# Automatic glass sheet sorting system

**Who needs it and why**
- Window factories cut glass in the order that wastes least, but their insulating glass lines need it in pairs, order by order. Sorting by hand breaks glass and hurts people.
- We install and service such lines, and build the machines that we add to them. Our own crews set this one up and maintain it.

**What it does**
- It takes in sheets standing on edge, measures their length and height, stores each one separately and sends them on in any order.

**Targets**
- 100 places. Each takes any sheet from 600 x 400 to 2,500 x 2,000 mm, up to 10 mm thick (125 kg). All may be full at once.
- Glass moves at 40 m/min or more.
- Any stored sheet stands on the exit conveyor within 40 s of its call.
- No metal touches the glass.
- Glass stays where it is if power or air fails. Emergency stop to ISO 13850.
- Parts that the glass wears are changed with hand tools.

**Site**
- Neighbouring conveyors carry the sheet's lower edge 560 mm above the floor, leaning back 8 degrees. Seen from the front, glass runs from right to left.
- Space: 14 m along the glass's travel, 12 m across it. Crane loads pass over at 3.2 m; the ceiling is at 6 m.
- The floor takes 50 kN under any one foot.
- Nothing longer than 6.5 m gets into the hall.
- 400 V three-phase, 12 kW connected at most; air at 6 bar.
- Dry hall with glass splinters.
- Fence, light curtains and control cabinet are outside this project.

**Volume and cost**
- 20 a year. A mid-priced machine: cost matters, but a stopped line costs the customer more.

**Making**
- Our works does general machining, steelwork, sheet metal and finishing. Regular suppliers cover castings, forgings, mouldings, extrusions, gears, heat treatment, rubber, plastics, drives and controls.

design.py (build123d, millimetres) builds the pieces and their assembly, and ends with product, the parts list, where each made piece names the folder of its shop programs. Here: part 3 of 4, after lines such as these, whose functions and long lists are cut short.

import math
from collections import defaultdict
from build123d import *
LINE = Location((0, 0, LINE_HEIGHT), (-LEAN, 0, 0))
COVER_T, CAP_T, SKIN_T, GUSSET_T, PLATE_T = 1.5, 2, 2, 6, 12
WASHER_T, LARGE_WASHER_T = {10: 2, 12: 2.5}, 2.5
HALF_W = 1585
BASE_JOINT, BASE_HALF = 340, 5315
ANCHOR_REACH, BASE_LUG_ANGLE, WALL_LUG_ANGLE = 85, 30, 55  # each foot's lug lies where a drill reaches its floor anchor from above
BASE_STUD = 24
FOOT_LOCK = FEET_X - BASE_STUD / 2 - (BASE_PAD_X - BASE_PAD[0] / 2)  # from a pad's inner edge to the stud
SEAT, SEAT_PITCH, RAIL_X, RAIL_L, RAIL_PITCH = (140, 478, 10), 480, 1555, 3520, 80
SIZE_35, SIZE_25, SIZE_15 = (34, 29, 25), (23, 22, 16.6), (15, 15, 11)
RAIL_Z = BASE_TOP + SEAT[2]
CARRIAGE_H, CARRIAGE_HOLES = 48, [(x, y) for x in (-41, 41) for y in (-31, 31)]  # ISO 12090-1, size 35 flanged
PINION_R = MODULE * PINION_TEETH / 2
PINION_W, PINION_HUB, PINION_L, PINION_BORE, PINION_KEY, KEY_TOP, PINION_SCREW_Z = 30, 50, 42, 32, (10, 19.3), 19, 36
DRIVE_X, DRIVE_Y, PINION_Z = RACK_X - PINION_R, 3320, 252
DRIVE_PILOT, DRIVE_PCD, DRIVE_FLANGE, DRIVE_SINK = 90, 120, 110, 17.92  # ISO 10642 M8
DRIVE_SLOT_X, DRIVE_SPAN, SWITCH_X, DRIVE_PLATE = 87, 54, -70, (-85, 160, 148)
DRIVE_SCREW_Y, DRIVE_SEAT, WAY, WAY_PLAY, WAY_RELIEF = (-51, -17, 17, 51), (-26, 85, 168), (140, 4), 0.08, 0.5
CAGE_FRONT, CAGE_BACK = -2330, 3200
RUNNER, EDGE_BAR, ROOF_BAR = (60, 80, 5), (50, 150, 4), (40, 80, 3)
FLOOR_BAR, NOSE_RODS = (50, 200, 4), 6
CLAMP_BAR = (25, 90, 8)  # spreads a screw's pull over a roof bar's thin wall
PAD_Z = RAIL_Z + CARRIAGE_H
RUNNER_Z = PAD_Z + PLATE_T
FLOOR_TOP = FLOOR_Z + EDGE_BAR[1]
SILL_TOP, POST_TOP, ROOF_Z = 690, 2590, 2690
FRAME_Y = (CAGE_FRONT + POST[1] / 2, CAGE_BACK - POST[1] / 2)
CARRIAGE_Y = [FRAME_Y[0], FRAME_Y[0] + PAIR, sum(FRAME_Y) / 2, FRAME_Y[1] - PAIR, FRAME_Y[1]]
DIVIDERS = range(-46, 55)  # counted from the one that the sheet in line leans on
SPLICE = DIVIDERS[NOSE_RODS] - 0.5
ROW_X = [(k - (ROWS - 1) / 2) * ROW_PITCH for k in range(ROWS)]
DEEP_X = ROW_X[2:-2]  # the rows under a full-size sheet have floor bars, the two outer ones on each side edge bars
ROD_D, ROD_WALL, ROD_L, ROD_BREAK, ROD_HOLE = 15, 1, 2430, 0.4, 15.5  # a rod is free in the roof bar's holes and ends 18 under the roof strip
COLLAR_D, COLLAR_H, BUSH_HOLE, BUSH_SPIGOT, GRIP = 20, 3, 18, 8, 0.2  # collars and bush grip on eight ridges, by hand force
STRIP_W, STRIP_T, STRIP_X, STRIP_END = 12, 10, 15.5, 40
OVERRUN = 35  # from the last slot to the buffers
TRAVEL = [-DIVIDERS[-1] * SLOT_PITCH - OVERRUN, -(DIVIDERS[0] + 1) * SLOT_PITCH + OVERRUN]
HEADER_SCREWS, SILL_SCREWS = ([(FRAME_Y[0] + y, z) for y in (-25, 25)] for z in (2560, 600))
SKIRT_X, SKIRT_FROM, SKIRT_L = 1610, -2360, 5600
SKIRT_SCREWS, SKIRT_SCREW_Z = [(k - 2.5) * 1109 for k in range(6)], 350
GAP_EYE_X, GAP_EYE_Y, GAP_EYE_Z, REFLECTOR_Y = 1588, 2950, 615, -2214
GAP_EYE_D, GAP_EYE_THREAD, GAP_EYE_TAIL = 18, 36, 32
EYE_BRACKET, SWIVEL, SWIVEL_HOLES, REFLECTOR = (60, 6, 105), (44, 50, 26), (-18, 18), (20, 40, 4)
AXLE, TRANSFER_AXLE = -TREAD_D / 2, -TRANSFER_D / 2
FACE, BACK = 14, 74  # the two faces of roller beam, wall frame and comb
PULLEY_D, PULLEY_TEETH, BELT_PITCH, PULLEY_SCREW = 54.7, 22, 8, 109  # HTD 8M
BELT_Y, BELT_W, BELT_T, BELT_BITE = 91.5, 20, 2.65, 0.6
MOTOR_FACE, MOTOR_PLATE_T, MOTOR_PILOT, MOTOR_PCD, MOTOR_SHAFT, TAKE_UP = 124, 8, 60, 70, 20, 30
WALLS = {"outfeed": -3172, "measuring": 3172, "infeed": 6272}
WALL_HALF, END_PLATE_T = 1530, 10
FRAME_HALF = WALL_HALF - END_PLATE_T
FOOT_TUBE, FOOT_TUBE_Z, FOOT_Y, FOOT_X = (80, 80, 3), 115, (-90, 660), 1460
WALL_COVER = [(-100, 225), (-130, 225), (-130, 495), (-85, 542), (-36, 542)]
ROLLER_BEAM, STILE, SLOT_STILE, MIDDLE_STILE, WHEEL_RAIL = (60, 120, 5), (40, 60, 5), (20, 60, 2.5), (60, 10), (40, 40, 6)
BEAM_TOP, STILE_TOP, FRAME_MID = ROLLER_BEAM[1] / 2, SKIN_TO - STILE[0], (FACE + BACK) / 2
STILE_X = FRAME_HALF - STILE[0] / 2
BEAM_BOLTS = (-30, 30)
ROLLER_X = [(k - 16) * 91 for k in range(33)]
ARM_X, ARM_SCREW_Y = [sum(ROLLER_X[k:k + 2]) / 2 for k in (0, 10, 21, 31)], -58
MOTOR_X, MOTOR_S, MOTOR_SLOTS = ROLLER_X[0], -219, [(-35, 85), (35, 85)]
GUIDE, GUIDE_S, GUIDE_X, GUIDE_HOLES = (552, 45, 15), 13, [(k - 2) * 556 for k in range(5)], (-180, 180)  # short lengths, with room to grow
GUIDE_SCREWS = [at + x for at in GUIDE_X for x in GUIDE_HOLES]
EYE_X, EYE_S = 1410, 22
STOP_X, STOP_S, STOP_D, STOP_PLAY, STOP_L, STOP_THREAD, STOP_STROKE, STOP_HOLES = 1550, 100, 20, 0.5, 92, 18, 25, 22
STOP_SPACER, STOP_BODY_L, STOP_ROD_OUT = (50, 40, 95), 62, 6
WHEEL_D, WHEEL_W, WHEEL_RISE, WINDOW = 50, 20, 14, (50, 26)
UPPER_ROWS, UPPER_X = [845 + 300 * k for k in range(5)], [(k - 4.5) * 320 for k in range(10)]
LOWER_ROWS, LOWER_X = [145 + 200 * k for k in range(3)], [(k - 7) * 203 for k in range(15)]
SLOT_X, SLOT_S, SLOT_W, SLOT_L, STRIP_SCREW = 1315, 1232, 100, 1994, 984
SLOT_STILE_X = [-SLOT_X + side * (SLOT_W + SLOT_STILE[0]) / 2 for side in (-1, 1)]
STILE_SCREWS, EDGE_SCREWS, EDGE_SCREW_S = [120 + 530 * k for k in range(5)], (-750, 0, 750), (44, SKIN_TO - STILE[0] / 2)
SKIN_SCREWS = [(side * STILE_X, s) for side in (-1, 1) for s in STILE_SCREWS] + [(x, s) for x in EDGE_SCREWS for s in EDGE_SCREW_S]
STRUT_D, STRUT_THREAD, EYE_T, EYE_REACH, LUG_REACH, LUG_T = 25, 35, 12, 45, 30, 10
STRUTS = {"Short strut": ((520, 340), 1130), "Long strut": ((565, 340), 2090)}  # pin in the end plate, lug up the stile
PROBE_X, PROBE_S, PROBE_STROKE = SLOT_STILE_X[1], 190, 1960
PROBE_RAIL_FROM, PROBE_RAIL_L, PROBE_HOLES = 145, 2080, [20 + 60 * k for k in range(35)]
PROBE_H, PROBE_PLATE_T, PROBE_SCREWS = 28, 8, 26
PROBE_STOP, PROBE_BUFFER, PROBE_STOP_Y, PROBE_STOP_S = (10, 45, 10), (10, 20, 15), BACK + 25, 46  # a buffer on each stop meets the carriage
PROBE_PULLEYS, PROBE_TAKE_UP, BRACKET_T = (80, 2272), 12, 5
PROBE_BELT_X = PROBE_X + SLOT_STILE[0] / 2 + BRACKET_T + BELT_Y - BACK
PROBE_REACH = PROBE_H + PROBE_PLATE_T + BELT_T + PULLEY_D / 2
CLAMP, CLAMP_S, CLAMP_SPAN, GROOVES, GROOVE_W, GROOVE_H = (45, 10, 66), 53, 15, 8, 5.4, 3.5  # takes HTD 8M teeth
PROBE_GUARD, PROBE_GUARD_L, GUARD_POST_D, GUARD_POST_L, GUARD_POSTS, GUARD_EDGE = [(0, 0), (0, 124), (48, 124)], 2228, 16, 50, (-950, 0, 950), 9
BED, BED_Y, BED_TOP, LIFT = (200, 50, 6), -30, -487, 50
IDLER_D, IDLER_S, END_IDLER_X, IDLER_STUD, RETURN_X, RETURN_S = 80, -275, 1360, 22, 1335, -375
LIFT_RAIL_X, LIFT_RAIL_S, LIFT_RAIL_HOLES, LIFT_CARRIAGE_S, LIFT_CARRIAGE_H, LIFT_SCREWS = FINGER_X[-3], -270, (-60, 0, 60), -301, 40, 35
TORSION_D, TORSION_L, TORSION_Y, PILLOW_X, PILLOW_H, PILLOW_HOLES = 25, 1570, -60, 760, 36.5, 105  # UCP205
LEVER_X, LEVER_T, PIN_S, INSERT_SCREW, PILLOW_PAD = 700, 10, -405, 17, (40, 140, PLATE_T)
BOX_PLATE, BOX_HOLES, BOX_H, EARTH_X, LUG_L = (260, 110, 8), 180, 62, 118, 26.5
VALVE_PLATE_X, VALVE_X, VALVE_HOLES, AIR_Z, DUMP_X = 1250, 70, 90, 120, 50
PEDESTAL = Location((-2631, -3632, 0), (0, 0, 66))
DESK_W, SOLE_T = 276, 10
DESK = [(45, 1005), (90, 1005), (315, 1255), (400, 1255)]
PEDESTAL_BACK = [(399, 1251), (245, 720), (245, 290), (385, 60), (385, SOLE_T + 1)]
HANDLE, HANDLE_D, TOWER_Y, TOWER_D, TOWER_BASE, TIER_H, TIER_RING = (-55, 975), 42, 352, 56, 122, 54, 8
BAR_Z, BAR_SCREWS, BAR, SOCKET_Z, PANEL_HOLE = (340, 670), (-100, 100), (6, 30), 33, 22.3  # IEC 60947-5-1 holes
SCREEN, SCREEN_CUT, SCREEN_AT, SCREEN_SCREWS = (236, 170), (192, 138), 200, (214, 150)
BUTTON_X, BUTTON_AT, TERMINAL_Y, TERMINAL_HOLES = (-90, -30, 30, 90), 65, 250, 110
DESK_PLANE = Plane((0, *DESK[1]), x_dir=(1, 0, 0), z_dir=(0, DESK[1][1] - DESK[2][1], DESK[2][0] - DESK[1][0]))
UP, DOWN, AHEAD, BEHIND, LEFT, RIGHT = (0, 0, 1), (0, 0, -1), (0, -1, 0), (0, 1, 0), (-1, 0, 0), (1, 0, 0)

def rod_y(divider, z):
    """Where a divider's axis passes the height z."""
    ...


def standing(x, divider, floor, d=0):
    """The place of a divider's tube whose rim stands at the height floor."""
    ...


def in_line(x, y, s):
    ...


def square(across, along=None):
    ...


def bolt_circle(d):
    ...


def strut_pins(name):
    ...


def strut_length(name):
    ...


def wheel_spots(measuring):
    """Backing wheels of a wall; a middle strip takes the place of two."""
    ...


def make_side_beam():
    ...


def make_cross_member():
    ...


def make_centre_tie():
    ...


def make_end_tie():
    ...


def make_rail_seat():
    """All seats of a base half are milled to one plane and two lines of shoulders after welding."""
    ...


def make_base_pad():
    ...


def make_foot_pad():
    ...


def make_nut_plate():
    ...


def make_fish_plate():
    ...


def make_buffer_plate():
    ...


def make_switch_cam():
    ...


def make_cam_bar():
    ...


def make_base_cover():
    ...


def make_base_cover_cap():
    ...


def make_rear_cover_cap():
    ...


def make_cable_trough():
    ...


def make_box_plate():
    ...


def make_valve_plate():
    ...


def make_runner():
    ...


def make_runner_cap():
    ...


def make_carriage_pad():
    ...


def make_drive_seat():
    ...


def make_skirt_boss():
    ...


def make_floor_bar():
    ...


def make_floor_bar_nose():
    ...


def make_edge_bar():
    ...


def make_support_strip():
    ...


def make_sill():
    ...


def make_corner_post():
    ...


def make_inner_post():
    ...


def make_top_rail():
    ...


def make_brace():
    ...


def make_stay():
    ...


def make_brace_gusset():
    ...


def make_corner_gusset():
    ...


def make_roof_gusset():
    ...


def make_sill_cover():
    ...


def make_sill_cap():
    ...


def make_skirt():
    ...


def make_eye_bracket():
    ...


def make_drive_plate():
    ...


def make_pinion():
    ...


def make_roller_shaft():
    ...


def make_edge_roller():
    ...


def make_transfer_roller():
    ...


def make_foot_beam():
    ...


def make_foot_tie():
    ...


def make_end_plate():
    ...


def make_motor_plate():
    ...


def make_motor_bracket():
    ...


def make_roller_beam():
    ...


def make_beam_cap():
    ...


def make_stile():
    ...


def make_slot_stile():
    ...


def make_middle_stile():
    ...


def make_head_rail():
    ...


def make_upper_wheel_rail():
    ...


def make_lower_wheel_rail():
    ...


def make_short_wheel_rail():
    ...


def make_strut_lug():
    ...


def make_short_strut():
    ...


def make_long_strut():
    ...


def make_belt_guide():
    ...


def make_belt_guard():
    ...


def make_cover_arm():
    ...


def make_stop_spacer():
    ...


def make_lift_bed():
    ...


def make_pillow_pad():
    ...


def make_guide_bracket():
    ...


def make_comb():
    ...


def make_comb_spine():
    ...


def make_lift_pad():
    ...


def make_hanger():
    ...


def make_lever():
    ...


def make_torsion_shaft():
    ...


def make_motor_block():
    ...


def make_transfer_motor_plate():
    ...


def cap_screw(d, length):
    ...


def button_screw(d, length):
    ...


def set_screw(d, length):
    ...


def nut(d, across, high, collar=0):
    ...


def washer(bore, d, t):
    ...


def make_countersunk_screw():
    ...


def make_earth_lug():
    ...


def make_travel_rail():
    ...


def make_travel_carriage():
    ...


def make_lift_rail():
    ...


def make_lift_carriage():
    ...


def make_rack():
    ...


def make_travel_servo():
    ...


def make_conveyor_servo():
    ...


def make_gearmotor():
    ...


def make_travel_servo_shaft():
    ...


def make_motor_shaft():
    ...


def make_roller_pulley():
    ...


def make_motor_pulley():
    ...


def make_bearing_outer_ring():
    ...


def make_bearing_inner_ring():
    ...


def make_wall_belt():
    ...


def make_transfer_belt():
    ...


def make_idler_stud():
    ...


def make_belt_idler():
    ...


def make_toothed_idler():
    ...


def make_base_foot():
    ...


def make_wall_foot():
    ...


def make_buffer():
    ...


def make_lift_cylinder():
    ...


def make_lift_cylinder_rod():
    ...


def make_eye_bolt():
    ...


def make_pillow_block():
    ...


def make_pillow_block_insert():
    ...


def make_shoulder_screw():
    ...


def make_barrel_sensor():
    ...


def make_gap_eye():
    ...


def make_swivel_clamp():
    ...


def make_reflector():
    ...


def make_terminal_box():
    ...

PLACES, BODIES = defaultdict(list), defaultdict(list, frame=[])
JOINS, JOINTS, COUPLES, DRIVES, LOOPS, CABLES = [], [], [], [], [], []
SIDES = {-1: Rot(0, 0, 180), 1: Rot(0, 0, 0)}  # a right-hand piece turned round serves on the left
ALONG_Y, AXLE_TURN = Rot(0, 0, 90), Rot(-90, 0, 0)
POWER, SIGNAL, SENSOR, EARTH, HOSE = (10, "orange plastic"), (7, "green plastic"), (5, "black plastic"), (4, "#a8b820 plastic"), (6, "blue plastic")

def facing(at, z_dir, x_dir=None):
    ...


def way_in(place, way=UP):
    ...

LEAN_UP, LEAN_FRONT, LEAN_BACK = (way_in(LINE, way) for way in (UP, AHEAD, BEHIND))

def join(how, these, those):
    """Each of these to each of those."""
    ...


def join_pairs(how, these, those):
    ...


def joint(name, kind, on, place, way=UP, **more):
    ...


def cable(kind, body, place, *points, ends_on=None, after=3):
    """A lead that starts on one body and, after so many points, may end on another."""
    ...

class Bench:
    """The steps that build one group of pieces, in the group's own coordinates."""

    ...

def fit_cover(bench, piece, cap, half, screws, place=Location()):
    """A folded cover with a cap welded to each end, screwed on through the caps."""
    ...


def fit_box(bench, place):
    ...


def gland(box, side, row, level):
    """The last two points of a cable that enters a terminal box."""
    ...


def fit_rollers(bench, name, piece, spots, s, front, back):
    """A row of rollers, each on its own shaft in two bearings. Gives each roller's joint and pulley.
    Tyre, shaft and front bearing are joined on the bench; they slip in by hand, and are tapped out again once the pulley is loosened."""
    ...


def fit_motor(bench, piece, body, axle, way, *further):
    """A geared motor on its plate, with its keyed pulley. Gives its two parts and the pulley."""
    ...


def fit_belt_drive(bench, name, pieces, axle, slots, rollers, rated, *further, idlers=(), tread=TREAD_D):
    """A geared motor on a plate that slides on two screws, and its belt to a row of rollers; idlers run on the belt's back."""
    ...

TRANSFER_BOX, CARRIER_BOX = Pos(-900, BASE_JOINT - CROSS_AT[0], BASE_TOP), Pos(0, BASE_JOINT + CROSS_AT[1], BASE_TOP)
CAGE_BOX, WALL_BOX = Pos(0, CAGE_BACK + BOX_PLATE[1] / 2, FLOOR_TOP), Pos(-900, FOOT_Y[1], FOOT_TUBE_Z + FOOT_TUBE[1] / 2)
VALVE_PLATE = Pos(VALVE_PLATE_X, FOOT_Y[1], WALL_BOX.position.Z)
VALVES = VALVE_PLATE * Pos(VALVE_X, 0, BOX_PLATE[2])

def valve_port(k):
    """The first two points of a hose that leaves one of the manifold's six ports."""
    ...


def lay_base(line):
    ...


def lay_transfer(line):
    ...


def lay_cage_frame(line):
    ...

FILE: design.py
def lay_travel_drive(line, side):
    name, number = ("left pinion", 1) if side < 0 else ("right pinion", 2)
    seat = Pos(side * DRIVE_X, DRIVE_Y, PAD_Z - PLATE_T) * SIDES[side]
    drive, top = line.aside(name + " drive", seat), Pos(0, 0, PLATE_T)
    mesh = Rot(0, 0, -side * math.degrees((DRIVE_Y - BASE_JOINT) / PINION_R))
    motor = drive.unit([("Travel servo", top * Rot(0, 0, -90), "travel"), ("Travel servo shaft", top * mesh, name)], UP)
    gear = top * mesh * Pos(0, 0, PINION_Z - PAD_Z)
    pinion = drive.fit("Pinion", [gear], DOWN, body=name)
    drive.fit("Set screw M6x8, thread lock", [gear * facing((KEY_TOP + 8, 0, PINION_SCREW_Z), RIGHT)], travel=20, body=name)
    drive.fit("Drive plate", [Location()], DOWN)
    drive.fit("Countersunk screw M8x25", [facing((x, y, 0), DOWN) for x, y in bolt_circle(DRIVE_PCD)])
    spots = [top * Pos(SWITCH_X, y) for y in ((-DRIVE_SPAN, DRIVE_SPAN) if side < 0 else (-DRIVE_SPAN,))]  # overtravel at each end, and home
    drive.fit("Proximity switch", spots)
    line.take(drive, (-side, 0, 0), 110)
    line.further((0, 600, 0))
    line.bolt(12, 25, [seat * Pos(DRIVE_SLOT_X, y, 2 * PLATE_T) for y in DRIVE_SCREW_Y])
    joint(name, "hinge", "travel", seat * top)
    COUPLES.append({"follows": name, "drive": "travel", "ratio": -side * math.degrees(1 / PINION_R), "between": [pinion[0], f"Rack-{number}"]})
    DRIVES.append({"joint": "travel", "by": motor, "rated": 5000, "peak": 8000, "speed": 170, "brake": True})  # 150 N m at the pinion, 10 m/min
    for kind, z, level in ((POWER, PAD_Z + 310, 0), (SIGNAL, PAD_Z + 350, 1)):
        cable(kind, "travel", Location(), (side * (DRIVE_X - 87), DRIVE_Y, z), (side * (DRIVE_X - 200), DRIVE_Y, z), *gland(CAGE_BOX, side, 1, level))
    for level, spot in enumerate(spots):
        tail = (seat * spot * Pos(0, 0, 32)).position
        cable(SENSOR, "travel", Location(), tail, tail + (-side * 25, 0, 45), (side * 1150, CAGE_BACK + 40, 500 + 20 * level), (side * 900, CAGE_BACK + 25, 560 + 20 * level), *gland(CAGE_BOX, side, -1, level))


def lay_gap_eye(line, side, bracket):
    """The eye stands behind the last slot, and is aimed at the middle of a reflector ahead of the first."""
    seat = facing((side * GAP_EYE_X, GAP_EYE_Y, GAP_EYE_Z), BEHIND, (side, 0, 0))
    line.fit("Swivel clamp", [seat], (side, 0, 0))
    line.fit("Screw M5x55, thread lock", [seat * facing((SWIVEL[0] / 2, y, -SWIVEL[2] / 2), RIGHT) for y in SWIVEL_HOLES])
    line.fit("Gap eye", [seat])
    join("glue", line.fit("Reflector", [seat * Pos(0, 0, REFLECTOR_Y - GAP_EYE_Y)], travel=20), bracket)  # self-adhesive
    lead = [(GAP_EYE_X, GAP_EYE_Y + GAP_EYE_TAIL, GAP_EYE_Z), (GAP_EYE_X - 10, 3020, GAP_EYE_Z), (1490, 3050, 580), (1450, 3060, 460), (1430, 3140, 405), (1320, 3222, 430), (1150, 3222, 545), (900, 3222, 600)]
    # It passes under the rear sill; on the left it shares a switch lead's gland, through a two-hole insert
    cable(SENSOR, "travel", Location(), *[(side * x, y, z) for x, y, z in lead], *[p + (0, 0, 6) for p in gland(CAGE_BOX, side, -1, 1)])


def lay_cage(line):
    """Gives the bar that each divider of each row stands on."""
    line.body = "travel"
    bars, fronts, brackets = lay_cage_frame(line)
    for side in SIDES:
        inner, outer = ([Pos(side * (RAIL_X + x), at + y, RUNNER_Z) for at in CARRIAGE_Y for x, y in CARRIAGE_HOLES if x * out > 0] for out in SIDES)
        line.fit("Screw M10x25", inner, travel=ROOF_Z - RAIL_Z)  # with a long key, from above
        line.fit("Screw M10x25", outer, travel=30)
        line.further((side * 300, 0, 0))
    for side in SIDES:  # a strip on each side of the rods, so that it can be renewed with the rods in place
        strips = line.fit("Support strip", [Pos(x + side * STRIP_X, rod_y(DIVIDERS[0], FLOOR_TOP) - STRIP_END, FLOOR_TOP) for x in ROW_X], travel=20)
        join_pairs("glue", strips, bars)
    for side, turn in SIDES.items():
        lay_travel_drive(line, side)
        lay_gap_eye(line, side, brackets[side])
        middle = Pos(0, SKIRT_FROM + SKIRT_L / 2) * turn * ALONG_Y
        line.fit("Skirt", [middle], (side, 0, 0))
        line.fit("Button screw M6x12", [middle * facing((x, -SKIRT_X, SKIRT_SCREW_Z), AHEAD) for x in SKIRT_SCREWS])
    fit_box(line, CAGE_BOX)
    fit_cover(line, "Sill cover", "Sill cap", HALF_W, SILL_SCREWS)
    line.body = "frame"
    joint("travel", "slide", "frame", Pos(RAIL_X, CARRIAGE_Y[2], RAIL_Z + 20), BEHIND, range=TRAVEL, after={"sheet": WALLS["outfeed"], "lift": -LIFT})
    # The cable carrier, with the leads of both servos, the switches, the gap eyes and the cage's earth in it, is drawn as one thick cable
    low, high = ((box * Pos(0, 75, BOX_PLATE[2] + 35)).position for box in (CARRIER_BOX, CAGE_BOX))
    loop, bend = high.Y + TRAVEL[1] / 2 + OVERRUN, (high.Z - low.Z) / 2
    cable((44, "black plastic"), "frame", Location(), low, (0, loop - 100, low.Z), (0, loop, low.Z), (0, loop + bend, low.Z + bend), (0, loop, high.Z), (0, loop - 100, high.Z), high, ends_on="travel")
    return {(x, k): bar if k > SPLICE else front for x, bar, front in zip(ROW_X, bars, fronts) for k in DIVIDERS}


def lay_dividers(line, bar_under):
    """One divider at a time: a notched holder stands its rollers in line on the floor bar, and the rod is pushed down through roof bar and rollers."""
    line.body = "travel"
    roof = line.fit("Roof bar", [Pos(x, 0, ROOF_Z + ROOF_BAR[1] / 2) for x in ROW_X], UP, 100)
    for end, y in zip(SIDES, FRAME_Y):
        line.fit("Clamp bar", [Pos(x, y, ROOF_Z + ROOF_BAR[2]) for x in ROW_X], (0, end, 0), 100)
    line.fit("Screw M8x20", [Pos(x, y, ROOF_Z + ROOF_BAR[2] + CLAMP_BAR[2]) for x in ROW_X for y in FRAME_Y], travel=100)
    for x in ROW_X:
        sets = line.fit("Divider rollers", [standing(x, k, FLOOR_TOP) for k in DIVIDERS], travel=BUSH_SPIGOT + STRIP_T + 2)
        line.further((60, 0, 0))
        join_pairs("press", sets, [bar_under[x, k] for k in DIVIDERS])
        for piece, deep, (w, h, wall) in (("Divider rod", True, FLOOR_BAR), ("Edge rod", False, EDGE_BAR)):
            lot = {k: collars for k, collars in zip(DIVIDERS, sets) if (x in DEEP_X and k > SPLICE) == deep}
            join_pairs("press", line.fit(piece, [standing(x, k, FLOOR_TOP - h + wall, ROD_D) for k in lot], travel=ROD_L + 30), lot.values())
    top = ROOF_Z + ROOF_BAR[1]
    join_pairs("glue", line.fit("Roof strip", [Pos(x, rod_y(DIVIDERS[0], top) - STRIP_END, top) for x in ROW_X], travel=20), roof)  # self-adhesive; it peels off for service
    fit_cover(line, "Header cover", "Header cap", HALF_W, HEADER_SCREWS)
    line.body = "frame"


def lay_wall_frame(wall, measuring, outfeed):
    """The welded stand and the welded panel that leans on it. Gives the roller beam."""
    beams = wall.fit("Foot beam", [Pos(0, y, FOOT_TUBE_Z) for y in FOOT_Y], UP)
    wall.weld("Foot tie", [Pos(k * (FRAME_HALF - FOOT_TUBE[0] / 2), sum(FOOT_Y) / 2, FOOT_TUBE_Z) * ALONG_Y for k in (-1, 0, 1)], UP, beams, 100)
    for beam, y in zip(beams, FOOT_Y):
        wall.weld("Foot pad", [Pos(side * FOOT_X, y, FOOT_TUBE_Z - FOOT_TUBE[1] / 2) for side in SIDES], DOWN, [beam])
    plates = [wall.weld("End plate", [Pos(side * (WALL_HALF - END_PLATE_T / 2))], (side, 0, 0), beams) for side in SIDES]
    wall.weld("Motor bracket", [LINE * Pos(MOTOR_X, MOTOR_FACE - MOTOR_PLATE_T, MOTOR_S) * AXLE_TURN], RIGHT, plates[0])
    wall.weld("Box plate", [WALL_BOX], UP, beams[1:])
    if outfeed:
        wall.weld("Valve plate", [VALVE_PLATE], UP, beams[1:])
    wall.fit("Wall foot", [Pos(side * FOOT_X, y) * SIDES[-side] * Rot(0, 0, side * end * WALL_LUG_ANGLE) for side in SIDES for end, y in zip(SIDES, FOOT_Y)], DOWN, 130)
    wall.fit("Nut M20", [Pos(side * FOOT_X, y, FOOT_TUBE_Z + FOOT_TUBE[1] / 2) for side in SIDES for y in FOOT_Y])

    panel, rails = wall.aside(wall.name + " panel", LINE), {}
    beam = panel.fit("Roller beam", [Location()])
    for side in SIDES:
        panel.weld("Beam cap", [Pos(side * (FRAME_HALF - PLATE_T / 2), FRAME_MID)], (side, 0, 0), beam)
    stiles = panel.weld("Stile", [Pos(side * STILE_X, FRAME_MID) for side in SIDES], UP, beam)
    slot = [panel.weld(piece, [Pos(x, FRAME_MID)], UP, beam)[0] for piece, x in zip(("Slot stile", "Probe stile" if measuring else "Slot stile"), SLOT_STILE_X)]
    middle = panel.weld("Middle stile", [Pos(0, FACE + WHEEL_RAIL[0] + MIDDLE_STILE[1] / 2)], UP, beam)
    head = panel.weld("Head rail", [Pos(0, FRAME_MID, EDGE_SCREW_S[1])], UP, stiles + slot + middle)
    for piece, rows, ends in (("Upper wheel rail", UPPER_ROWS, [slot[1], stiles[1]] + middle), ("Lower wheel rail", LOWER_ROWS, [slot[1], stiles[1]] + middle),
                              ("Short wheel rail", LOWER_ROWS + UPPER_ROWS, [stiles[0], slot[0]])):
        rails[piece] = panel.weld(piece, [Pos(0, FACE + WHEEL_RAIL[0], s - WHEEL_RISE) * Rot(180, 0, 0) for s in rows], AHEAD, ends)
    for side, stile in zip(SIDES, stiles):
        panel.weld("Strut lug", [Pos(side * (FRAME_HALF - EYE_T - LUG_T / 2), BACK + LUG_REACH, s) for foot, s in STRUTS.values()], BEHIND, [stile])
    panel.weld("Cover arm", [LINE.inverse() * Pos(x) for x in ARM_X], AHEAD, beam)
    if outfeed:
        panel.weld("Stop spacer", [Pos(STOP_X, FACE, STOP_S) * AXLE_TURN], RIGHT, stiles[1:])
    if measuring:
        panel.weld("Probe motor plate", [PROBE_AXLE * Pos(0, 0, MOTOR_FACE)], BEHIND, slot[1:])
        panel.weld("Idler bracket", [PROBE_IDLER], BEHIND, head + slot[1:])
        ends = ((PROBE_S - PROBE_STOP_S, 0), (PROBE_S + PROBE_STROKE + PROBE_STOP_S, 180))
        seats = [Pos(PROBE_X + (SLOT_STILE[0] + PROBE_STOP[0]) / 2, PROBE_STOP_Y, s) * Rot(0, turn, 0) for s, turn in ends]
        stops = panel.weld("Probe stop", seats, BEHIND, slot[1:])
        panel.weld("Guard post", [GUARD_SEAT * facing((x, COVER_T, GUARD_EDGE), AHEAD) for x in GUARD_POSTS], BEHIND, slot[1:])
        join_pairs("glue", panel.fit("Probe buffer", seats, travel=20), stops)  # with polyurethane adhesive, after painting
    wall.take(panel, LEAN_UP, 200)
    wall.fit("Screw M12x25", [LINE * facing((side * WALL_HALF, FRAME_MID, s), (side, 0, 0)) for side in SIDES for s in BEAM_BOLTS])
    for piece in STRUTS:
        for side in SIDES:
            foot, top = (pin + (side * (FRAME_HALF - EYE_T / 2), 0, 0) for pin in strut_pins(piece))
            stay = wall.aside(f"{piece} {len(PLACES[piece]) + 1}".lower())
            stay.fit(piece, [facing((foot + top) / 2, top - foot, RIGHT)])
            for a, b in ((foot, top), (top, foot)):
                stay.fit("Nut M10", [facing((a + b) / 2, a - b, RIGHT) * Pos(0, 0, strut_length(piece) / 2)])
                stay.fit("Eye bolt", [facing(a, b - a, RIGHT)], tuple((a - b).normalized()))
            wall.take(stay, BEHIND, 250)
            wall.bolt(10, 25, [facing(pin + (way * EYE_T / 2, 0, 0), (way, 0, 0)) for pin, way in ((foot, -side), (top, side))])
    return beam


PROBE_AXLE = facing((PROBE_BELT_X + BELT_Y, BACK + PROBE_REACH, PROBE_PULLEYS[0]), LEFT, BEHIND)
PROBE_IDLER = facing((PROBE_BELT_X - BELT_Y + BACK, BACK + PROBE_REACH, PROBE_PULLEYS[1]), RIGHT, BEHIND)
GUARD_SEAT = facing((PROBE_X + SLOT_STILE[0] / 2 + GUARD_POST_L + COVER_T, BACK - 2 * GUARD_EDGE, (BEAM_TOP + STILE_TOP) / 2), BEHIND, DOWN)


def lay_probe(wall):
    track, back = LINE * facing((PROBE_X, BACK, 0), BEHIND, LEFT), BACK + PROBE_H + PROBE_PLATE_T
    guide = wall.aside("probe guide")
    guide.fit("Probe rail", [track * Pos(0, PROBE_RAIL_FROM)])
    block = guide.fit("Probe carriage", [track * Pos(0, PROBE_S)], way_in(LINE, DOWN), 100, "probe")
    wall.take(guide, LEAN_BACK, 150)
    screws = [track * Pos(0, PROBE_RAIL_FROM + s, SIZE_15[1] - 5.3) for s in PROBE_HOLES]
    wall.fit("Screw M4x16", screws[1:])
    wall.fit("Screw M4x16", screws[:1])
    wall.steps[-1]["aside"] = {block[0]: list(Vector(LEAN_UP) * 100)}  # the carriage covers the first hole
    wall.fit("Probe plate", [LINE * Pos(PROBE_X, BACK + PROBE_H, PROBE_S)], LEAN_BACK, body="probe")
    wall.fit("Screw M4x12", [track * Pos(x, PROBE_S + s, PROBE_H + PROBE_PLATE_T) for x, s in square(PROBE_SCREWS)], body="probe")
    wall.fit("Photo eye", [LINE * facing((-SLOT_X, back, PROBE_S), BEHIND)], body="probe")
    motor, wheel = fit_motor(wall, "Probe servo", "probe pulley", LINE * PROBE_AXLE, LEFT, (0, 120, 0), (100, 0, 0), (0, 700, 0))
    (idler, upper), = wall.idlers("probe idler", "Toothed idler", [LINE * PROBE_IDLER])
    for piece, depth in (("Washer M12", BRACKET_T), ("Lock nut M12", BRACKET_T + WASHER_T[12])):
        wall.fit(piece, [LINE * PROBE_IDLER * facing((0, 0, -depth), DOWN)])
    band = wall.wind("Probe belt", LINE * Pos(PROBE_BELT_X, back + BELT_T) * ALONG_Y)
    grip = LINE * Pos(PROBE_BELT_X, back + BELT_T, PROBE_S + CLAMP_S)
    clamp = wall.fit("Belt clamp", [grip], RIGHT, body="probe")
    wall.fit("Screw M5x20, thread lock", [grip * facing((side * CLAMP_SPAN, CLAMP[1], 0), BEHIND) for side in SIDES], travel=25, body="probe")
    wall.fit("Probe guard", [LINE * GUARD_SEAT], LEAN_BACK, 300)
    wall.fit("Button screw M5x10", [LINE * GUARD_SEAT * facing((x, 0, GUARD_EDGE), AHEAD) for x in GUARD_POSTS])
    joint("probe", "slide", "frame", wall.place * LINE * Pos(PROBE_X, BACK + 10, PROBE_S), range=[0, PROBE_STROKE])
    COUPLES.append({"follows": "probe pulley", "drive": "probe", "ratio": 360 / (PULLEY_TEETH * BELT_PITCH), "between": [wheel, clamp[0]], "belt": band})
    COUPLES.append({"follows": idler, "drive": "probe pulley", "between": [upper, wheel], "belt": band})
    DRIVES.append({"joint": "probe", "by": motor, "rated": 200, "peak": 500, "speed": 1000, "brake": True})
    for kind, z, level in ((POWER, 170, 0), (SIGNAL, 210, 1)):
        x = PROBE_BELT_X + BELT_Y - MOTOR_FACE - z
        cable(kind, "frame", wall.place, in_line(x, 140, 132), in_line(x, 180, 180), in_line(x, 300, 150), (x + 100, 600, 330), *gland(WALL_BOX, -1, 1, level))
    loop = [(-SLOT_X, back + 32, PROBE_S), (-SLOT_X, 190, PROBE_S + 50), (-SLOT_X, 195, SLOT_S), (60 - SLOT_X, 195, SLOT_S + 60),
            (120 - SLOT_X, 195, SLOT_S), (120 - SLOT_X, 195, PROBE_S + 200), (130 - SLOT_X, 215, PROBE_S + 60)]
    cable((12, "black plastic"), "probe", wall.place, *[in_line(*p) for p in loop], (-680, 560, 300), *gland(WALL_BOX, 1, 1, 0), ends_on="frame", after=2)

def lay_end_stop(wall):
    """A plunger in the gap beside the cage. A sheet that overruns meets it 30 short of the wall, and the transfer draws it back until the gap eye is clear."""
    foot = LINE * facing((STOP_X, FACE + STOP_SPACER[2] + STOP_BODY_L, STOP_S), AHEAD, RIGHT)
    shoulder = foot * Pos(0, 0, STOP_BODY_L + STOP_ROD_OUT)
    parts = wall.unit([("Stop cylinder", foot, "frame"), ("Stop cylinder rod", shoulder, "end stop")], LEAN_BACK)
    wall.fit("Screw M4x70", [foot * facing((x, y, 0), DOWN) for x, y in square(STOP_HOLES)], travel=80)
    wall.fit("Stop plunger", [shoulder], travel=140, body="end stop")
    joint("end stop", "slide", "frame", wall.place * foot * Pos(0, 0, 40), range=[0, STOP_STROKE])
    DRIVES.append({"joint": "end stop", "by": parts, "rated": 180, "peak": 180, "speed": 100})
    for level, z in enumerate((9, STOP_BODY_L - 9)):
        rise = [(wall.place * foot * Pos(p)).position for p in ((-190, 20 + 25 * level, z - 150), (-70, 85, z - 25), (-5, 65, z), (0, 34, z))]
        cable(HOSE, "frame", Location(), *valve_port(4 + level), valve_port(4 + level)[1] + (10, -90, 110), *rise)
    cable(SENSOR, "frame", wall.place, foot.position, in_line(STOP_X - 30, 230, STOP_S), in_line(STOP_X - 130, 290, STOP_S - 20), (1080, 540, 280), (900, 690, 185), *gland(WALL_BOX, 1, 1, 0))  # from its position switches


def lay_valves(wall):
    supply = VALVE_PLATE * Pos(-VALVE_X, 0, BOX_PLATE[2])
    wall.fit("Air service unit", [supply])
    wall.fit("Screw M5x12", [supply * Pos(0, side * VALVE_HOLES / 2, 4) for side in SIDES])
    wall.fit("Valve set", [VALVES])
    wall.fit("Screw M5x35", [VALVES * Pos(side * VALVE_HOLES / 2, 0, 29) for side in SIDES])
    cable(HOSE, "frame", wall.place * supply, (DUMP_X + 30, 0, AIR_Z), (120, 15, AIR_Z), (2 * VALVE_X, 95, 80), (2 * VALVE_X, 85, 22), (2 * VALVE_X, 30, 15))
    cable(SENSOR, "frame", wall.place, *[(VALVES * Pos(p)).position for p in ((-15, 45, 45), (-40, 95, 45), (-250, 80, 50))], *gland(WALL_BOX, 1, 1, 1))  # to the coils
    lead = [(supply * Pos(p)).position for p in ((DUMP_X, 20, AIR_Z + 38), (DUMP_X - 20, 75, AIR_Z + 30), (-150, 70, 70))]
    cable(SENSOR, "frame", wall.place, *lead, (-700, 700, 250), (-1080, 700, 250), *gland(WALL_BOX, -1, 1, 1))  # to the dump valve


def lay_wall(line, name):
    measuring, outfeed, wall = name == "measuring", name == "outfeed", line.aside(name + " wall", Pos(WALLS[name]))
    beam = lay_wall_frame(wall, measuring, outfeed)
    rollers = fit_rollers(wall, name, "Edge roller", ROLLER_X, AXLE, beam, beam)
    motor, rated = ("Conveyor servo", 22) if measuring else ("Gearmotor", 16)
    fit_belt_drive(wall, name, ("Motor plate", motor, "Wall belt"), LINE * Pos(MOTOR_X, 0, MOTOR_S) * AXLE_TURN, MOTOR_SLOTS, rollers, rated, (100, 0, 0), (0, 700, 0))
    wall.fit("Belt guide", [LINE * Pos(x, BACK + GUIDE[1] / 2, GUIDE_S) for x in GUIDE_X], LEAN_BACK)
    wall.fit("Belt guard", [LINE * Pos(0, BACK + GUIDE[1])], LEAN_BACK, 700)
    wall.fit("Screw M5x55, thread lock", [LINE * facing((x, BACK + GUIDE[1] + SKIN_T, GUIDE_S), BEHIND) for x in GUIDE_SCREWS])
    wall.fit("Photo eye", [LINE * facing((side * EYE_X, BACK, EYE_S), BEHIND) for side in SIDES])
    for x, s in wheel_spots(measuring):
        wall.unit([(piece, LINE * Pos(x, WHEEL_D / 2, s - WHEEL_RISE), "frame") for piece in ("Backing wheel axle", "Backing wheel")], LEAN_UP, 20)
    if measuring:
        lay_probe(wall)
    if outfeed:
        lay_end_stop(wall)
        lay_valves(wall)
    wall.fit("Measuring skin" if measuring else "Wall skin", [LINE * Pos(0, FACE)], LEAN_FRONT)
    wall.fit("Button screw M5x10", [LINE * facing((x, FACE - SKIN_T, s), AHEAD) for x, s in SKIN_SCREWS])
    if not measuring:
        strips = [LINE * Pos(x, FACE - SKIN_T, SLOT_S) for x in (-SLOT_X, 0, SLOT_X)]
        wall.fit("Slot strip", strips, LEAN_FRONT)
        wall.fit("Button screw M5x12", [p * facing((0, -SKIN_T, end * STRIP_SCREW), AHEAD) for p in strips for end in SIDES])
        wall.fit("Lock nut M5", [p * facing((0, SKIN_T, end * STRIP_SCREW), BEHIND) for p in strips for end in SIDES], travel=15)
        wall.further((40, 0, 0), (0, 700, 0))
    fit_box(wall, WALL_BOX)
    wall.fit("Wall cover", [Location()], AHEAD, 120)
    wall.fit("Button screw M6x12", [Pos(x, ARM_SCREW_Y, WALL_COVER[-1][1]) for x in ARM_X])
    line.take(wall, UP, 2900)
    for kind, level in ((POWER, 1), (SIGNAL, 0)):
        if measuring:
            start = [in_line(MOTOR_X, 359 - 40 * level, MOTOR_S + 62), in_line(MOTOR_X + 40, 369 - 40 * level, MOTOR_S + 110)]
        else:
            start = [in_line(MOTOR_X + 120 + 40 * level, y, MOTOR_S + 40) for y in (284, 380)]
        cable(kind, "frame", wall.place, *start, (-1270 + 30 * level, 530, 250), *gland(WALL_BOX, -1, -1, level))
    for level, side in enumerate(SIDES):
        cable(SENSOR, "frame", wall.place, in_line(side * EYE_X, BACK + 32, EYE_S), in_line(side * EYE_X, 240, EYE_S), (1100, 600, 200) if side > 0 else (-680, 480, 260),
              *gland(WALL_BOX, 1, -1, level))


def lay_pedestal(line):
    desk = line.aside("pedestal", PEDESTAL)
    sole = desk.fit("Pedestal sole", [Location()])
    sides = [desk.weld("Pedestal side", [Pos(side * (DESK_W + CAP_T) / 2)], (side, 0, 0), sole)[0] for side in SIDES]
    desk.weld("Pedestal front", [Location()], AHEAD, sides, 250)
    desk.weld("Pedestal desk", [Location()], UP, sides)
    desk.weld("Handle", [Pos(0, *HANDLE)], AHEAD, sides)
    desk.weld("Pedestal bar", [Pos(0, PEDESTAL_BACK[1][0] - CAP_T - BAR[0] / 2, z) for z in BAR_Z], BEHIND, sides)
    desk.fit("Terminal strip", [Pos(0, TERMINAL_Y, SOLE_T)], BEHIND, 200)
    desk.fit("Screw M6x10", [Pos(side * TERMINAL_HOLES / 2, TERMINAL_Y, SOLE_T + 4) for side in SIDES], travel=20)
    screen, tower = DESK_PLANE.location * Pos(0, SCREEN_AT), Pos(0, TOWER_Y, DESK[-1][1])
    gasket, *bedded = desk.unit([(piece, screen, "frame") for piece in ("Touch gasket", "Touch panel", "Touch glass")], way_in(screen))
    join("glue", [gasket], bedded)
    desk.fit("Screw M4x8", [screen * facing((x, y, -CAP_T), DOWN) for x, y in square(*SCREEN_SCREWS)], travel=15)
    buttons = [DESK_PLANE.location * Pos(x, BUTTON_AT) for x in BUTTON_X]
    for piece, place in zip(("White button", "Green button", "Red button", "Emergency stop"), buttons):
        desk.fit(piece, [place])
    tiers = [tower * Pos(0, 0, TOWER_BASE + k * (TIER_H + TIER_RING)) for k in range(4)]
    desk.unit([("Tower base", tower, "frame")] + [(colour + " tier", p, "frame") for colour, p in zip(("Blue", "Green", "Amber", "Red"), tiers)]
              + [("Tower ring", p * Pos(0, 0, TIER_H), "frame") for p in tiers], UP)
    desk.fit("Panel nut", [p * facing((0, 0, -CAP_T), DOWN) for p in buttons + [tower]], travel=50)
    back, socket = desk.aside("pedestal back"), facing((0, PEDESTAL_BACK[-1][0], SOCKET_Z), BEHIND, RIGHT)
    back.fit("Pedestal back", [Location()])
    back.fit("Pedestal socket", [socket])
    back.fit("Panel nut", [socket * facing((0, 0, -CAP_T), DOWN)], travel=50)
    desk.take(back, BEHIND, 250)
    desk.fit("Button screw M6x12", [facing((x, PEDESTAL_BACK[1][0], z), BEHIND) for x in BAR_SCREWS for z in BAR_Z])
    line.take(desk, UP, 100)
    for k, (place, depth) in enumerate([(p, 47) for p in buttons[:2] + [tower] + buttons[2:]] + [(screen, 32)]):
        x = 14 * (k - 2.5)
        cable(SENSOR, "frame", PEDESTAL, *[(place * Pos(0, 0, -d)).position for d in (depth, depth + 30)], (x, 200, 800), (x, 200, 250), (x, TERMINAL_Y, 110), (x, TERMINAL_Y, SOLE_T + 42))
    cable(POWER, "frame", PEDESTAL, (0, TERMINAL_Y + 22.5, SOCKET_Z), (0, PEDESTAL_BACK[-1][0] - 47, SOCKET_Z))


def lay_line():
    line = Bench("line")
    lay_base(line)
    lay_transfer(line)
    lay_dividers(line, lay_cage(line))
    for name in WALLS:
        lay_wall(line, name)
    lay_pedestal(line)
    line.fit("Glass sheet", [LINE], LEFT, 6000, "sheet")
    joint("sheet", "slide", "frame", LINE, RIGHT, range=[WALLS["outfeed"], WALLS["infeed"]], loose=True)
    return line.steps


# ======== Parts list
IVORY, LIGHT_GREY, GREY = "#e4e1d4 paint", "#cfd0cc paint", "#7c7d7b paint"
TUBE_STEEL, STRONG_STEEL, SHEET_STEEL = "mild steel S235", "structural steel S355", "steel DC01"
MADE = {
    (TUBE_STEEL, IVORY): ["Side beam", "Cross member", "Centre tie", "End tie", "Foot pad", "Fish plate", "Nut plate", "Switch cam", "Cam bar", "Box plate", "Valve plate",
                          "Lift bed", "Pillow pad", "Guide bracket", "Comb", "Comb spine", "Lift pad", "Hanger", "Torsion shaft", "Lever", "Motor block", "Transfer motor plate",
                          "Foot beam", "Foot tie", "End plate", "Motor bracket", "Motor plate", "Roller beam", "Beam cap", "Stile", "Slot stile", "Middle stile", "Probe stile", "Head rail",
                          "Upper wheel rail", "Lower wheel rail", "Short wheel rail", "Strut lug", "Cover arm", "Stop spacer", "Probe motor plate", "Idler bracket", "Probe stop",
                          "Guard post", "Eye bracket", "Skirt boss", "Pedestal sole", "Pedestal bar", "Handle"],
    (STRONG_STEEL, IVORY): ["Base pad", "Buffer plate", "Runner", "Runner cap", "Carriage pad", "Drive seat", "Floor bar", "Sill", "Corner post", "Inner post", "Top rail",
                            "Floor bar nose", "Edge bar", "Stay", "Brace", "Brace gusset", "Corner gusset", "Roof gusset"],
    (SHEET_STEEL, IVORY): ["Base cover", "Base cover cap", "Rear cover cap", "Cable trough", "Header cover", "Header cap", "Sill cover", "Sill cap", "Skirt", "Wall skin",
                           "Measuring skin", "Wall cover", "Belt guard", "Probe guard", "Pedestal side", "Pedestal front", "Pedestal desk", "Pedestal back"],
    (SHEET_STEEL, "#a9a69c paint"): ["Slot strip"],
    (TUBE_STEEL, LIGHT_GREY): ["Roof bar"],
    ("PVC", "#cfd0cc plastic"): ["Roof strip"],
    (TUBE_STEEL, GREY): ["Short strut", "Long strut"],
    (TUBE_STEEL, "#2b2c2c paint"): ["Rail seat"],
    (STRONG_STEEL, "zinc steel"): ["Drive plate", "Clamp bar"],
    ("galvanised steel DX51D", "zinc steel"): ["Divider rod", "Edge rod"],
    ("steel C45", "steel"): ["Roller shaft"],
    ("steel C45", "blackened steel"): ["Pinion"],
    ("aluminium 6061-T6", "aluminium"): ["Probe plate", "Belt clamp"],
    ("acetal (POM)", "white plastic"): ["Belt guide", "Stop plunger"],
    ("TPU", "#c41a3a plastic"): ["Edge roller", "Transfer roller", "Probe buffer"],
    ("rubber NR", "black rubber"): ["Support strip"],
}
PITCHES = {4: 0.7, 5: 0.8, 6: 1, 8: 1.25, 10: 1.5, 12: 1.75, 20: 2.5, 22: 1.5, 24: 3}


def thread(male, d, start, end, spots=((0, 0),), pitch=None):
    return [{"male": male, "d": d, "pitch": pitch or PITCHES[d], "from": [x, y, start], "to": [x, y, end]} for x, y in spots]


def bought(name, material, finish, grams, threads=None, **more):
    return {"bought": name, "material": material, "finish": finish, "grams": grams, **({"threads": threads} if threads else {}), **more}


def motor_unit(piece, name, finish, grams, pcd=MOTOR_PCD, screw=6, shaft_grams=180):
    return {piece: bought(name, "aluminium", finish, grams, thread(False, screw, 0, 16, bolt_circle(pcd))), piece + " shaft": bought(name, "steel", "steel", shaft_grams)}


BEARING, PILLOW = "flanged ball bearing F6002-2RS C3, 15 x 32 x 9", "pillow block UCP205, shaft 25"
LIFT_CYLINDER, STOP_CYLINDER = "compact air cylinder 63 x 50, inside thread M10, with two position switches", "compact air cylinder 20 x 25, outside thread M8, with two position switches"
TOUCH_PANEL, TOWER = "touch panel 7 inch, 24 V 10 W", "LED signal tower 24 V 5 W, four tiers"
WHEEL = "guide wheel 50 x 20, soft tyre on a sealed bearing, with spacer and axle screw M6 with a locking patch"
BELT_IDLER, TOOTHED_IDLER = "belt idler 80 x 24 on a sealed bearing, stud M12", "toothed idler HTD 8M, 22 teeth, 20 mm belt, on a sealed bearing, stud M12"
NECK = thread(True, 22, 0, -16)
BOUGHT = {
    **motor_unit("Travel servo", "AC servo motor 130, 1.5 kW 400 V, 4 N m brake that slips above that, absolute encoder, with planetary gearbox 40:1, shaft 32 on taper rollers, 6.6 kN radial", "black paint", 19000, DRIVE_PCD, 8, 480),
    **motor_unit("Conveyor servo", "AC servo motor 80, 750 W 400 V, absolute encoder, with planetary gearbox 10:1", "black paint", 5500),
    **motor_unit("Probe servo", "AC servo motor 60, 400 W 400 V, 1.3 N m brake, absolute encoder, with planetary gearbox 5:1", "black paint", 4000),
    **motor_unit("Gearmotor", "three-phase motor 0.55 kW 400 V, with encoder and worm gearbox 5:1", "#5a7291 paint", 9500),
    "Travel rail": bought("profile rail 35, 3520 long, black chromed", "bearing steel", "blackened steel", 22150),
    "Travel carriage": bought("profile rail carriage 35, long, flanged, 60.2 kN", "bearing steel", "ground steel", 2060, thread(False, 10, CARRIAGE_H, CARRIAGE_H - 18, CARRIAGE_HOLES)),
    "Lift rail": bought("profile rail 25, 160 long", "bearing steel", "ground steel", 510),
    "Lift carriage": bought("profile rail carriage 25, 26.5 kN", "bearing steel", "ground steel", 510, thread(False, 6, LIFT_CARRIAGE_H, LIFT_CARRIAGE_H - 9, square(LIFT_SCREWS))),
    "Probe rail": bought("profile rail 15, 2080 long", "bearing steel", "ground steel", 3000),
    "Probe carriage": bought("profile rail carriage 15, 11.4 kN", "bearing steel", "ground steel", 180, thread(False, 4, PROBE_H, PROBE_H - 5, square(PROBE_SCREWS))),
    "Rack": bought("gear rack module 3, 29 x 29, induction hardened, matched set of five lengths of 220 teeth, holes at 240", "steel C45", "blackened steel", 59500),
    "Buffer": bought("rubber buffer 75 x 55, stud M12", "rubber", "black rubber", 390, thread(True, 12, 0, -18)),
    "Base foot": bought("steel levelling foot M24 x 60, swivelling in a base 80 with an anchor lug, 6000 kg", "steel", "zinc steel", 720, thread(True, BASE_STUD, 15, 75)),
    "Wall foot": bought("steel levelling foot M20 x 150, swivelling in a base 100 with an anchor lug, 2500 kg", "steel", "blackened steel", 1340, thread(True, 20, 32, 180)),
    "Foot lock screw": bought("set screw M8 x 10 with a brass tip", "steel", "blackened steel", 4, thread(True, 8, 0, -FOOT_LOCK)),
    "Divider rollers": bought("guide rollers 28 x 30, UHMW-PE, bore 15.3, set of ten with push-on collars and a push-in bush", "HDPE", "black plastic", 128),
    "Backing wheel": bought(WHEEL, "polyurethane", "#8b8a82 plastic", 50),
    "Backing wheel axle": bought(WHEEL, "steel", "zinc steel", 20, thread(True, 6, 0, -8)),
    "Bearing outer ring": bought(BEARING, "bearing steel", "steel", 24),
    "Bearing inner ring": bought(BEARING, "bearing steel", "steel", 9),
    "Roller pulley": bought("timing pulley HTD 8M, 22 teeth, 20 mm belt, bore 15", "aluminium", "aluminium", 150, [{"male": False, "d": 5, "pitch": 0.8, "from": [18, 0, PULLEY_SCREW], "to": [7.5, 0, PULLEY_SCREW]}]),
    "Motor pulley": bought("timing pulley HTD 8M, 22 teeth, 20 mm belt, bore 20, keyway", "aluminium", "aluminium", 135, [{"male": False, "d": 5, "pitch": 0.8, "from": [18, 0, PULLEY_SCREW], "to": [12.8, 0, PULLEY_SCREW]}]),
    "Wall belt": bought("timing belt HTD 8M, 20 wide, endless, 6200 long", "rubber", "black rubber", 690, flexible=True),
    "Transfer belt": bought("timing belt HTD 8M, 20 wide, endless, 14128 long", "rubber", "black rubber", 1570, flexible=True),
    "Probe belt": bought("timing belt HTD 8M, 20 wide, endless, 4560 long", "rubber", "black rubber", 510, flexible=True),
    "Belt idler": bought(BELT_IDLER, "aluminium", "aluminium", 300),
    "Belt idler stud": bought(BELT_IDLER, "steel", "zinc steel", 100, thread(True, 12, 0, -IDLER_STUD)),
    "Toothed idler": bought(TOOTHED_IDLER, "aluminium", "aluminium", 120),
    "Toothed idler stud": bought(TOOTHED_IDLER, "steel", "zinc steel", 100, thread(True, 12, 0, -IDLER_STUD)),
    "Lift cylinder": bought(LIFT_CYLINDER, "aluminium", "aluminium", 927),
    "Lift cylinder rod": bought(LIFT_CYLINDER, "stainless steel", "stainless steel", 137, thread(False, 10, 0, -16)),
    "Stop cylinder": bought(STOP_CYLINDER, "aluminium", "aluminium", 150),
    "Stop cylinder rod": bought(STOP_CYLINDER, "stainless steel", "stainless steel", 40, thread(True, 8, 0, 16)),
    "Valve set": bought("manifold with two 5/3 exhaust-centre solenoid valves 24 V 3 W and pilot check valves", "aluminium", "aluminium", 650),
    "Air service unit": bought("air service unit G1/4 on a foot bracket: lockable hand valve, filter, regulator 0.5 to 8 bar, gauge and monitored solenoid dump valve 24 V 3 W", "aluminium", "aluminium", 950),
    "Pillow block": bought(PILLOW, "cast iron", "#3d6b52 paint", 650),
    "Pillow block insert": bought(PILLOW, "bearing steel", "steel", 110, [{"male": False, "d": 6, "pitch": 1, "from": [INSERT_SCREW, 0, 17], "to": [INSERT_SCREW, 0, TORSION_D / 2]}]),
    "Shoulder screw": bought("shoulder screw ISO 7379, 12 x 12, M10", "steel", "blackened steel", 36, thread(True, 10, 0, -16)),
    "Eye bolt": bought("eye bolt DIN 444 LB, M10 x 70", "steel", "zinc steel", 55, thread(True, 10, 16, 70)),
    "Large washer": bought("large or penny washer ISO7093 M10, 30 x 2.5, zinc steel", "steel", "zinc steel", 12),
    "Earth lug": bought("tinned copper cable lug for 6 mm2, ring M6", "copper", "tin", 3),
    "Proximity switch": bought("inductive proximity switch M12 x 1, range 4 mm, 24 V, with lock nut", "brass", "nickel", 30, thread(True, 12, 0, -22, pitch=1)),
    "Photo eye": bought("laser photoelectric sensor for clear glass M12 x 1, 24 V, with lock nut", "brass", "nickel", 30, thread(True, 12, 0, -22, pitch=1)),
    "Gap eye": bought("retro-reflective laser sensor for clear glass M18 x 1, range 10 m, 24 V, with lock nut", "brass", "nickel", 60, thread(True, GAP_EYE_D, 0, -GAP_EYE_THREAD, pitch=1)),
    "Swivel clamp": bought("ball swivel clamp for M18 x 1 barrels, 10 degrees each way", "aluminium", "aluminium", 120, thread(False, GAP_EYE_D, 0, -SWIVEL[2], pitch=1)),
    "Reflector": bought("self-adhesive micro-prism reflector 20 x 40", "acrylic", "white plastic", 4),
    "Terminal box": bought("terminal box 160 x 100 x 62, IP65, 400 V 16 A, with eight glands, an earth terminal and a keyed multipole socket", "aluminium", "grey paint", 900),
    "Terminal strip": bought("terminal strip, 24 ways, 24 V 6 A", "PA6", "grey plastic", 150),
    "Touch panel": bought(TOUCH_PANEL, "ABS", "#66686a plastic", 700, thread(False, 4, 0, 7, square(*SCREEN_SCREWS))),
    "Touch gasket": bought(TOUCH_PANEL, "rubber", "black rubber", 3),
    "Touch glass": bought(TOUCH_PANEL, "glass", "#8e908f plastic", 40),
    **{colour + " button": bought(f"industrial push button 22 mm, {colour.lower()}, 24 V 3 A", "PA6", finish, 45, NECK)
       for colour, finish in (("White", "white plastic"), ("Green", "#8aa42c plastic"), ("Red", "#a50f15 plastic"))},
    "Emergency stop": bought("emergency stop button 22 mm, twist release, 2 NC, 24 V 3 A", "PA6", "#b30f15 plastic", 70, NECK),
    "Pedestal socket": bought("keyed panel socket M22, 19 poles, 24 V 6 A", "brass", "nickel", 50, NECK),
    "Panel nut": bought("panel nut M22 x 1.5", "brass", "nickel", 12, thread(False, 22, 0, 6)),
    "Tower base": bought(TOWER, "PC", "#e6e6e2 plastic", 160, NECK),
    "Tower ring": bought(TOWER, "PC", "#e6e6e2 plastic", 10),
    **{colour + " tier": bought(TOWER, "PC", finish, 55)
       for colour, finish in (("Blue", "#12128c plastic"), ("Green", "#0c8a14 plastic"), ("Amber", "#c8960c plastic"), ("Red", "#b30f15 plastic"))},
    "Glass sheet": bought("float glass 2500 x 2000 x 6", "glass", "clear", 75000, prop=True),
}
STANDARDS = {"Screw": "ISO4762", "Button screw": "ISO7380", "Countersunk screw": "ISO10642", "Set screw": "ISO4026", "Nut": "ISO4032", "Lock nut": "ISO7040", "Washer": "ISO7089"}


def parts_list():
    pieces = {name: {"folder": name.lower().replace(" ", "_"), "material": material, "finish": finish} for (material, finish), names in MADE.items() for name in names}
    for name in PLACES:
        kind, _, size = name.removesuffix(", thread lock").rpartition(" ")
        if kind in STANDARDS and name not in pieces:
            pieces[name] = {"bought": f"{STANDARDS[kind]} {size}"}
    return pieces | BOUGHT


def placed(name, piece):
    """All copies of a piece, which share its one shape."""
    return [Part(piece.wrapped.Moved(place.wrapped)) for place in PLACES[name]]


if __name__ == "__main__":
    order = lay_line()
    assembly = Compound(children=[
        *placed("Cross member", make_cross_member()),  # Cross member
        *placed("Centre tie", make_centre_tie()),  # Centre tie
        *placed("End tie", make_end_tie()),  # End tie
        *placed("Side beam", make_side_beam()),  # Side beam
        *placed("Rail seat", make_rail_seat()),  # Rail seat
        *placed("Buffer plate", make_buffer_plate()),  # Buffer plate
        *placed("Nut plate", make_nut_plate()),  # Nut plate
        *placed("Base pad", make_base_pad()),  # Base pad
        *placed("Lift bed", make_lift_bed()),  # Lift bed
        *placed("Guide bracket", make_guide_bracket()),  # Guide bracket
        *placed("Pillow pad", make_pillow_pad()),  # Pillow pad
        *placed("Box plate", make_box_plate()),  # Box plate
        *placed("Base foot", make_base_foot()),  # Base foot
        *placed("Foot lock screw", set_screw(8, FOOT_LOCK)),  # Foot lock screw
        *placed("Switch cam", make_switch_cam()),  # Switch cam
        *placed("Cam bar", make_cam_bar()),  # Cam bar
        *placed("Cable trough", make_cable_trough()),  # Cable trough
        *placed("Fish plate", make_fish_plate()),  # Fish plate
        *placed("Screw M12x30", cap_screw(12, 30)),  # Screw M12x30
        *placed("Rack", make_rack()),  # Rack
        *placed("Screw M8x25", cap_screw(8, 25)),  # Screw M8x25
        *placed("Travel rail", make_travel_rail()),  # Travel rail
        *placed("Travel carriage", make_travel_carriage()),  # Travel carriage
        *placed("Buffer", make_buffer()),  # Buffer
        *placed("Base cover", make_base_cover()),  # Base cover
        *placed("Rear cover cap", make_rear_cover_cap()),  # Rear cover cap
        *placed("Button screw M6x12", button_screw(6, 12)),  # Button screw M6x12
        *placed("Base cover cap", make_base_cover_cap()),  # Base cover cap
        *placed("Terminal box", make_terminal_box()),  # Terminal box
        *placed("Screw M6x10", cap_screw(6, 10)),  # Screw M6x10
        *placed("Earth lug", make_earth_lug()),  # Earth lug
        *placed("Screw M6x8", cap_screw(6, 8)),  # Screw M6x8
        *placed("Lift cylinder", make_lift_cylinder()),  # Lift cylinder
        *placed("Lift cylinder rod", make_lift_cylinder_rod()),  # Lift cylinder rod
        *placed("Screw M6x110", cap_screw(6, 110)),  # Screw M6x110
        *placed("Torsion shaft", make_torsion_shaft()),  # Torsion shaft
        *placed("Lever", make_lever()),  # Lever
        *placed("Pillow block", make_pillow_block()),  # Pillow block
        *placed("Pillow block insert", make_pillow_block_insert()),  # Pillow block insert
        *placed("Set screw M6x8, thread lock", set_screw(6, 8)),  # Set screw M6x8, thread lock
        *placed("Screw M10x25", cap_screw(10, 25)),  # Screw M10x25
        *placed("Comb spine", make_comb_spine()),  # Comb spine
        *placed("Hanger", make_hanger()),  # Hanger
        *placed("Comb", make_comb()),  # Comb
        *placed("Lift pad", make_lift_pad()),  # Lift pad
        *placed("Motor block", make_motor_block()),  # Motor block
        *placed("Roller shaft", make_roller_shaft()),  # Roller shaft
        *placed("Edge roller", make_edge_roller()),  # Edge roller
        *placed("Transfer roller", make_transfer_roller()),  # Transfer roller
        *placed("Roller pulley", make_roller_pulley()),  # Roller pulley
        *placed("Bearing outer ring", make_bearing_outer_ring()),  # Bearing outer ring
        *placed("Bearing inner ring", make_bearing_inner_ring()),  # Bearing inner ring
        *placed("Set screw M5x6, thread lock", set_screw(5, 6)),  # Set screw M5x6, thread lock
        *placed("Belt idler", make_belt_idler()),  # Belt idler
        *placed("Belt idler stud", make_idler_stud()),  # Belt idler stud
        *placed("Toothed idler", make_toothed_idler()),  # Toothed idler
        *placed("Toothed idler stud", make_idler_stud()),  # Toothed idler stud
        *placed("Lock nut M12", nut(12, 18, 10.8, 3.6)),  # Lock nut M12
        *placed("Transfer motor plate", make_transfer_motor_plate()),  # Transfer motor plate
        *placed("Conveyor servo", make_conveyor_servo()),  # Conveyor servo
        *placed("Conveyor servo shaft", make_motor_shaft()),  # Conveyor servo shaft
        *placed("Screw M6x20", cap_screw(6, 20)),  # Screw M6x20
        *placed("Motor pulley", make_motor_pulley()),  # Motor pulley
        *placed("Washer M10", washer(10.5, 20, WASHER_T[10])),  # Washer M10
        *placed("Screw M10x20", cap_screw(10, 20)),  # Screw M10x20
        *placed("Transfer belt", make_transfer_belt()),  # Transfer belt
        *placed("Lift rail", make_lift_rail()),  # Lift rail
        *placed("Screw M6x25", cap_screw(6, 25)),  # Screw M6x25
        *placed("Lock nut M6", nut(6, 10, 5.2, 1.8)),  # Lock nut M6
        *placed("Lift carriage", make_lift_carriage()),  # Lift carriage
        *placed("Large washer", washer(10.5, 30, LARGE_WASHER_T)),  # Large washer
        *placed("Screw M10x25, thread lock", cap_screw(10, 25)),  # Screw M10x25, thread lock
        *placed("Shoulder screw", make_shoulder_screw()),  # Shoulder screw
        *placed("Runner", make_runner()),  # Runner
        *placed("Carriage pad", make_carriage_pad()),  # Carriage pad
        *placed("Drive seat", make_drive_seat()),  # Drive seat
        *placed("Skirt boss", make_skirt_boss()),  # Skirt boss
        *placed("Runner cap", make_runner_cap()),  # Runner cap
        *placed("Sill", make_sill()),  # Sill
        *placed("Corner post", make_corner_post()),  # Corner post
        *placed("Floor bar", make_floor_bar()),  # Floor bar
        *placed("Floor bar nose", make_floor_bar_nose()),  # Floor bar nose
        *placed("Edge bar", make_edge_bar()),  # Edge bar
        *placed("Inner post", make_inner_post()),  # Inner post
        *placed("Top rail", make_top_rail()),  # Top rail
        *placed("Brace", make_brace()),  # Brace
        *placed("Brace gusset", make_brace_gusset()),  # Brace gusset
        *placed("Corner gusset", make_corner_gusset()),  # Corner gusset
        *placed("Roof gusset", make_roof_gusset()),  # Roof gusset
        *placed("Stay", make_stay()),  # Stay
        *placed("Support strip", make_support_strip()),  # Support strip
        *placed("Drive plate", make_drive_plate()),  # Drive plate
        *placed("Travel servo", make_travel_servo()),  # Travel servo
        *placed("Travel servo shaft", make_travel_servo_shaft()),  # Travel servo shaft
        *placed("Pinion", make_pinion()),  # Pinion
        *placed("Proximity switch", make_barrel_sensor()),  # Proximity switch
        *placed("Washer M12", washer(13, 24, WASHER_T[12])),  # Washer M12
        *placed("Countersunk screw M8x25", make_countersunk_screw()),  # Countersunk screw M8x25
        *placed("Swivel clamp", make_swivel_clamp()),  # Swivel clamp
        *placed("Gap eye", make_gap_eye()),  # Gap eye
        *placed("Reflector", make_reflector()),  # Reflector
        *placed("Skirt", make_skirt()),  # Skirt
        *placed("Sill cover", make_sill_cover()),  # Sill cover
        *placed("Sill cap", make_sill_cap()),  # Sill cap
        *placed("Foot beam", make_foot_beam()),  # Foot beam
        *placed("Foot tie", make_foot_tie()),  # Foot tie
        *placed("Foot pad", make_foot_pad()),  # Foot pad
        *placed("End plate", make_end_plate()),  # End plate
        *placed("Motor bracket", make_motor_bracket()),  # Motor bracket
        *placed("Valve plate", make_valve_plate()),  # Valve plate
        *placed("Wall foot", make_wall_foot()),  # Wall foot
        *placed("Nut M20", nut(20, 30, 18)),  # Nut M20
        *placed("Roller beam", make_roller_beam()),  # Roller beam
        *placed("Beam cap", make_beam_cap()),  # Beam cap
        *placed("Stile", make_stile()),  # Stile
        *placed("Slot stile", make_slot_stile()),  # Slot stile
        *placed("Middle stile", make_middle_stile()),  # Middle stile
        *placed("Head rail", make_head_rail()),  # Head rail
        *placed("Upper wheel rail", make_upper_wheel_rail()),  # Upper wheel rail
        *placed("Lower wheel rail", make_lower_wheel_rail()),  # Lower wheel rail
        *placed("Short wheel rail", make_short_wheel_rail()),  # Short wheel rail
        *placed("Strut lug", make_strut_lug()),  # Strut lug
        *placed("Cover arm", make_cover_arm()),  # Cover arm
        *placed("Stop spacer", make_stop_spacer()),  # Stop spacer
        *placed("Eye bracket", make_eye_bracket()),  # Eye bracket
        *placed("Screw M12x25", cap_screw(12, 25)),  # Screw M12x25
        *placed("Short strut", make_short_strut()),  # Short strut
        *placed("Nut M10", nut(10, 16, 8.4)),  # Nut M10
        *placed("Eye bolt", make_eye_bolt()),  # Eye bolt
        *placed("Long strut", make_long_strut()),  # Long strut
        *placed("Motor plate", make_motor_plate()),  # Motor plate
        *placed("Gearmotor", make_gearmotor()),  # Gearmotor
        *placed("Gearmotor shaft", make_motor_shaft()),  # Gearmotor shaft
        *placed("Wall belt", make_wall_belt()),  # Wall belt
        *placed("Belt guide", make_belt_guide()),  # Belt guide
        *placed("Belt guard", make_belt_guard()),  # Belt guard
        *placed("Screw M5x55, thread lock", cap_screw(5, 55)),  # Screw M5x55, thread lock
        *placed("Photo eye", make_barrel_sensor()),  # Photo eye
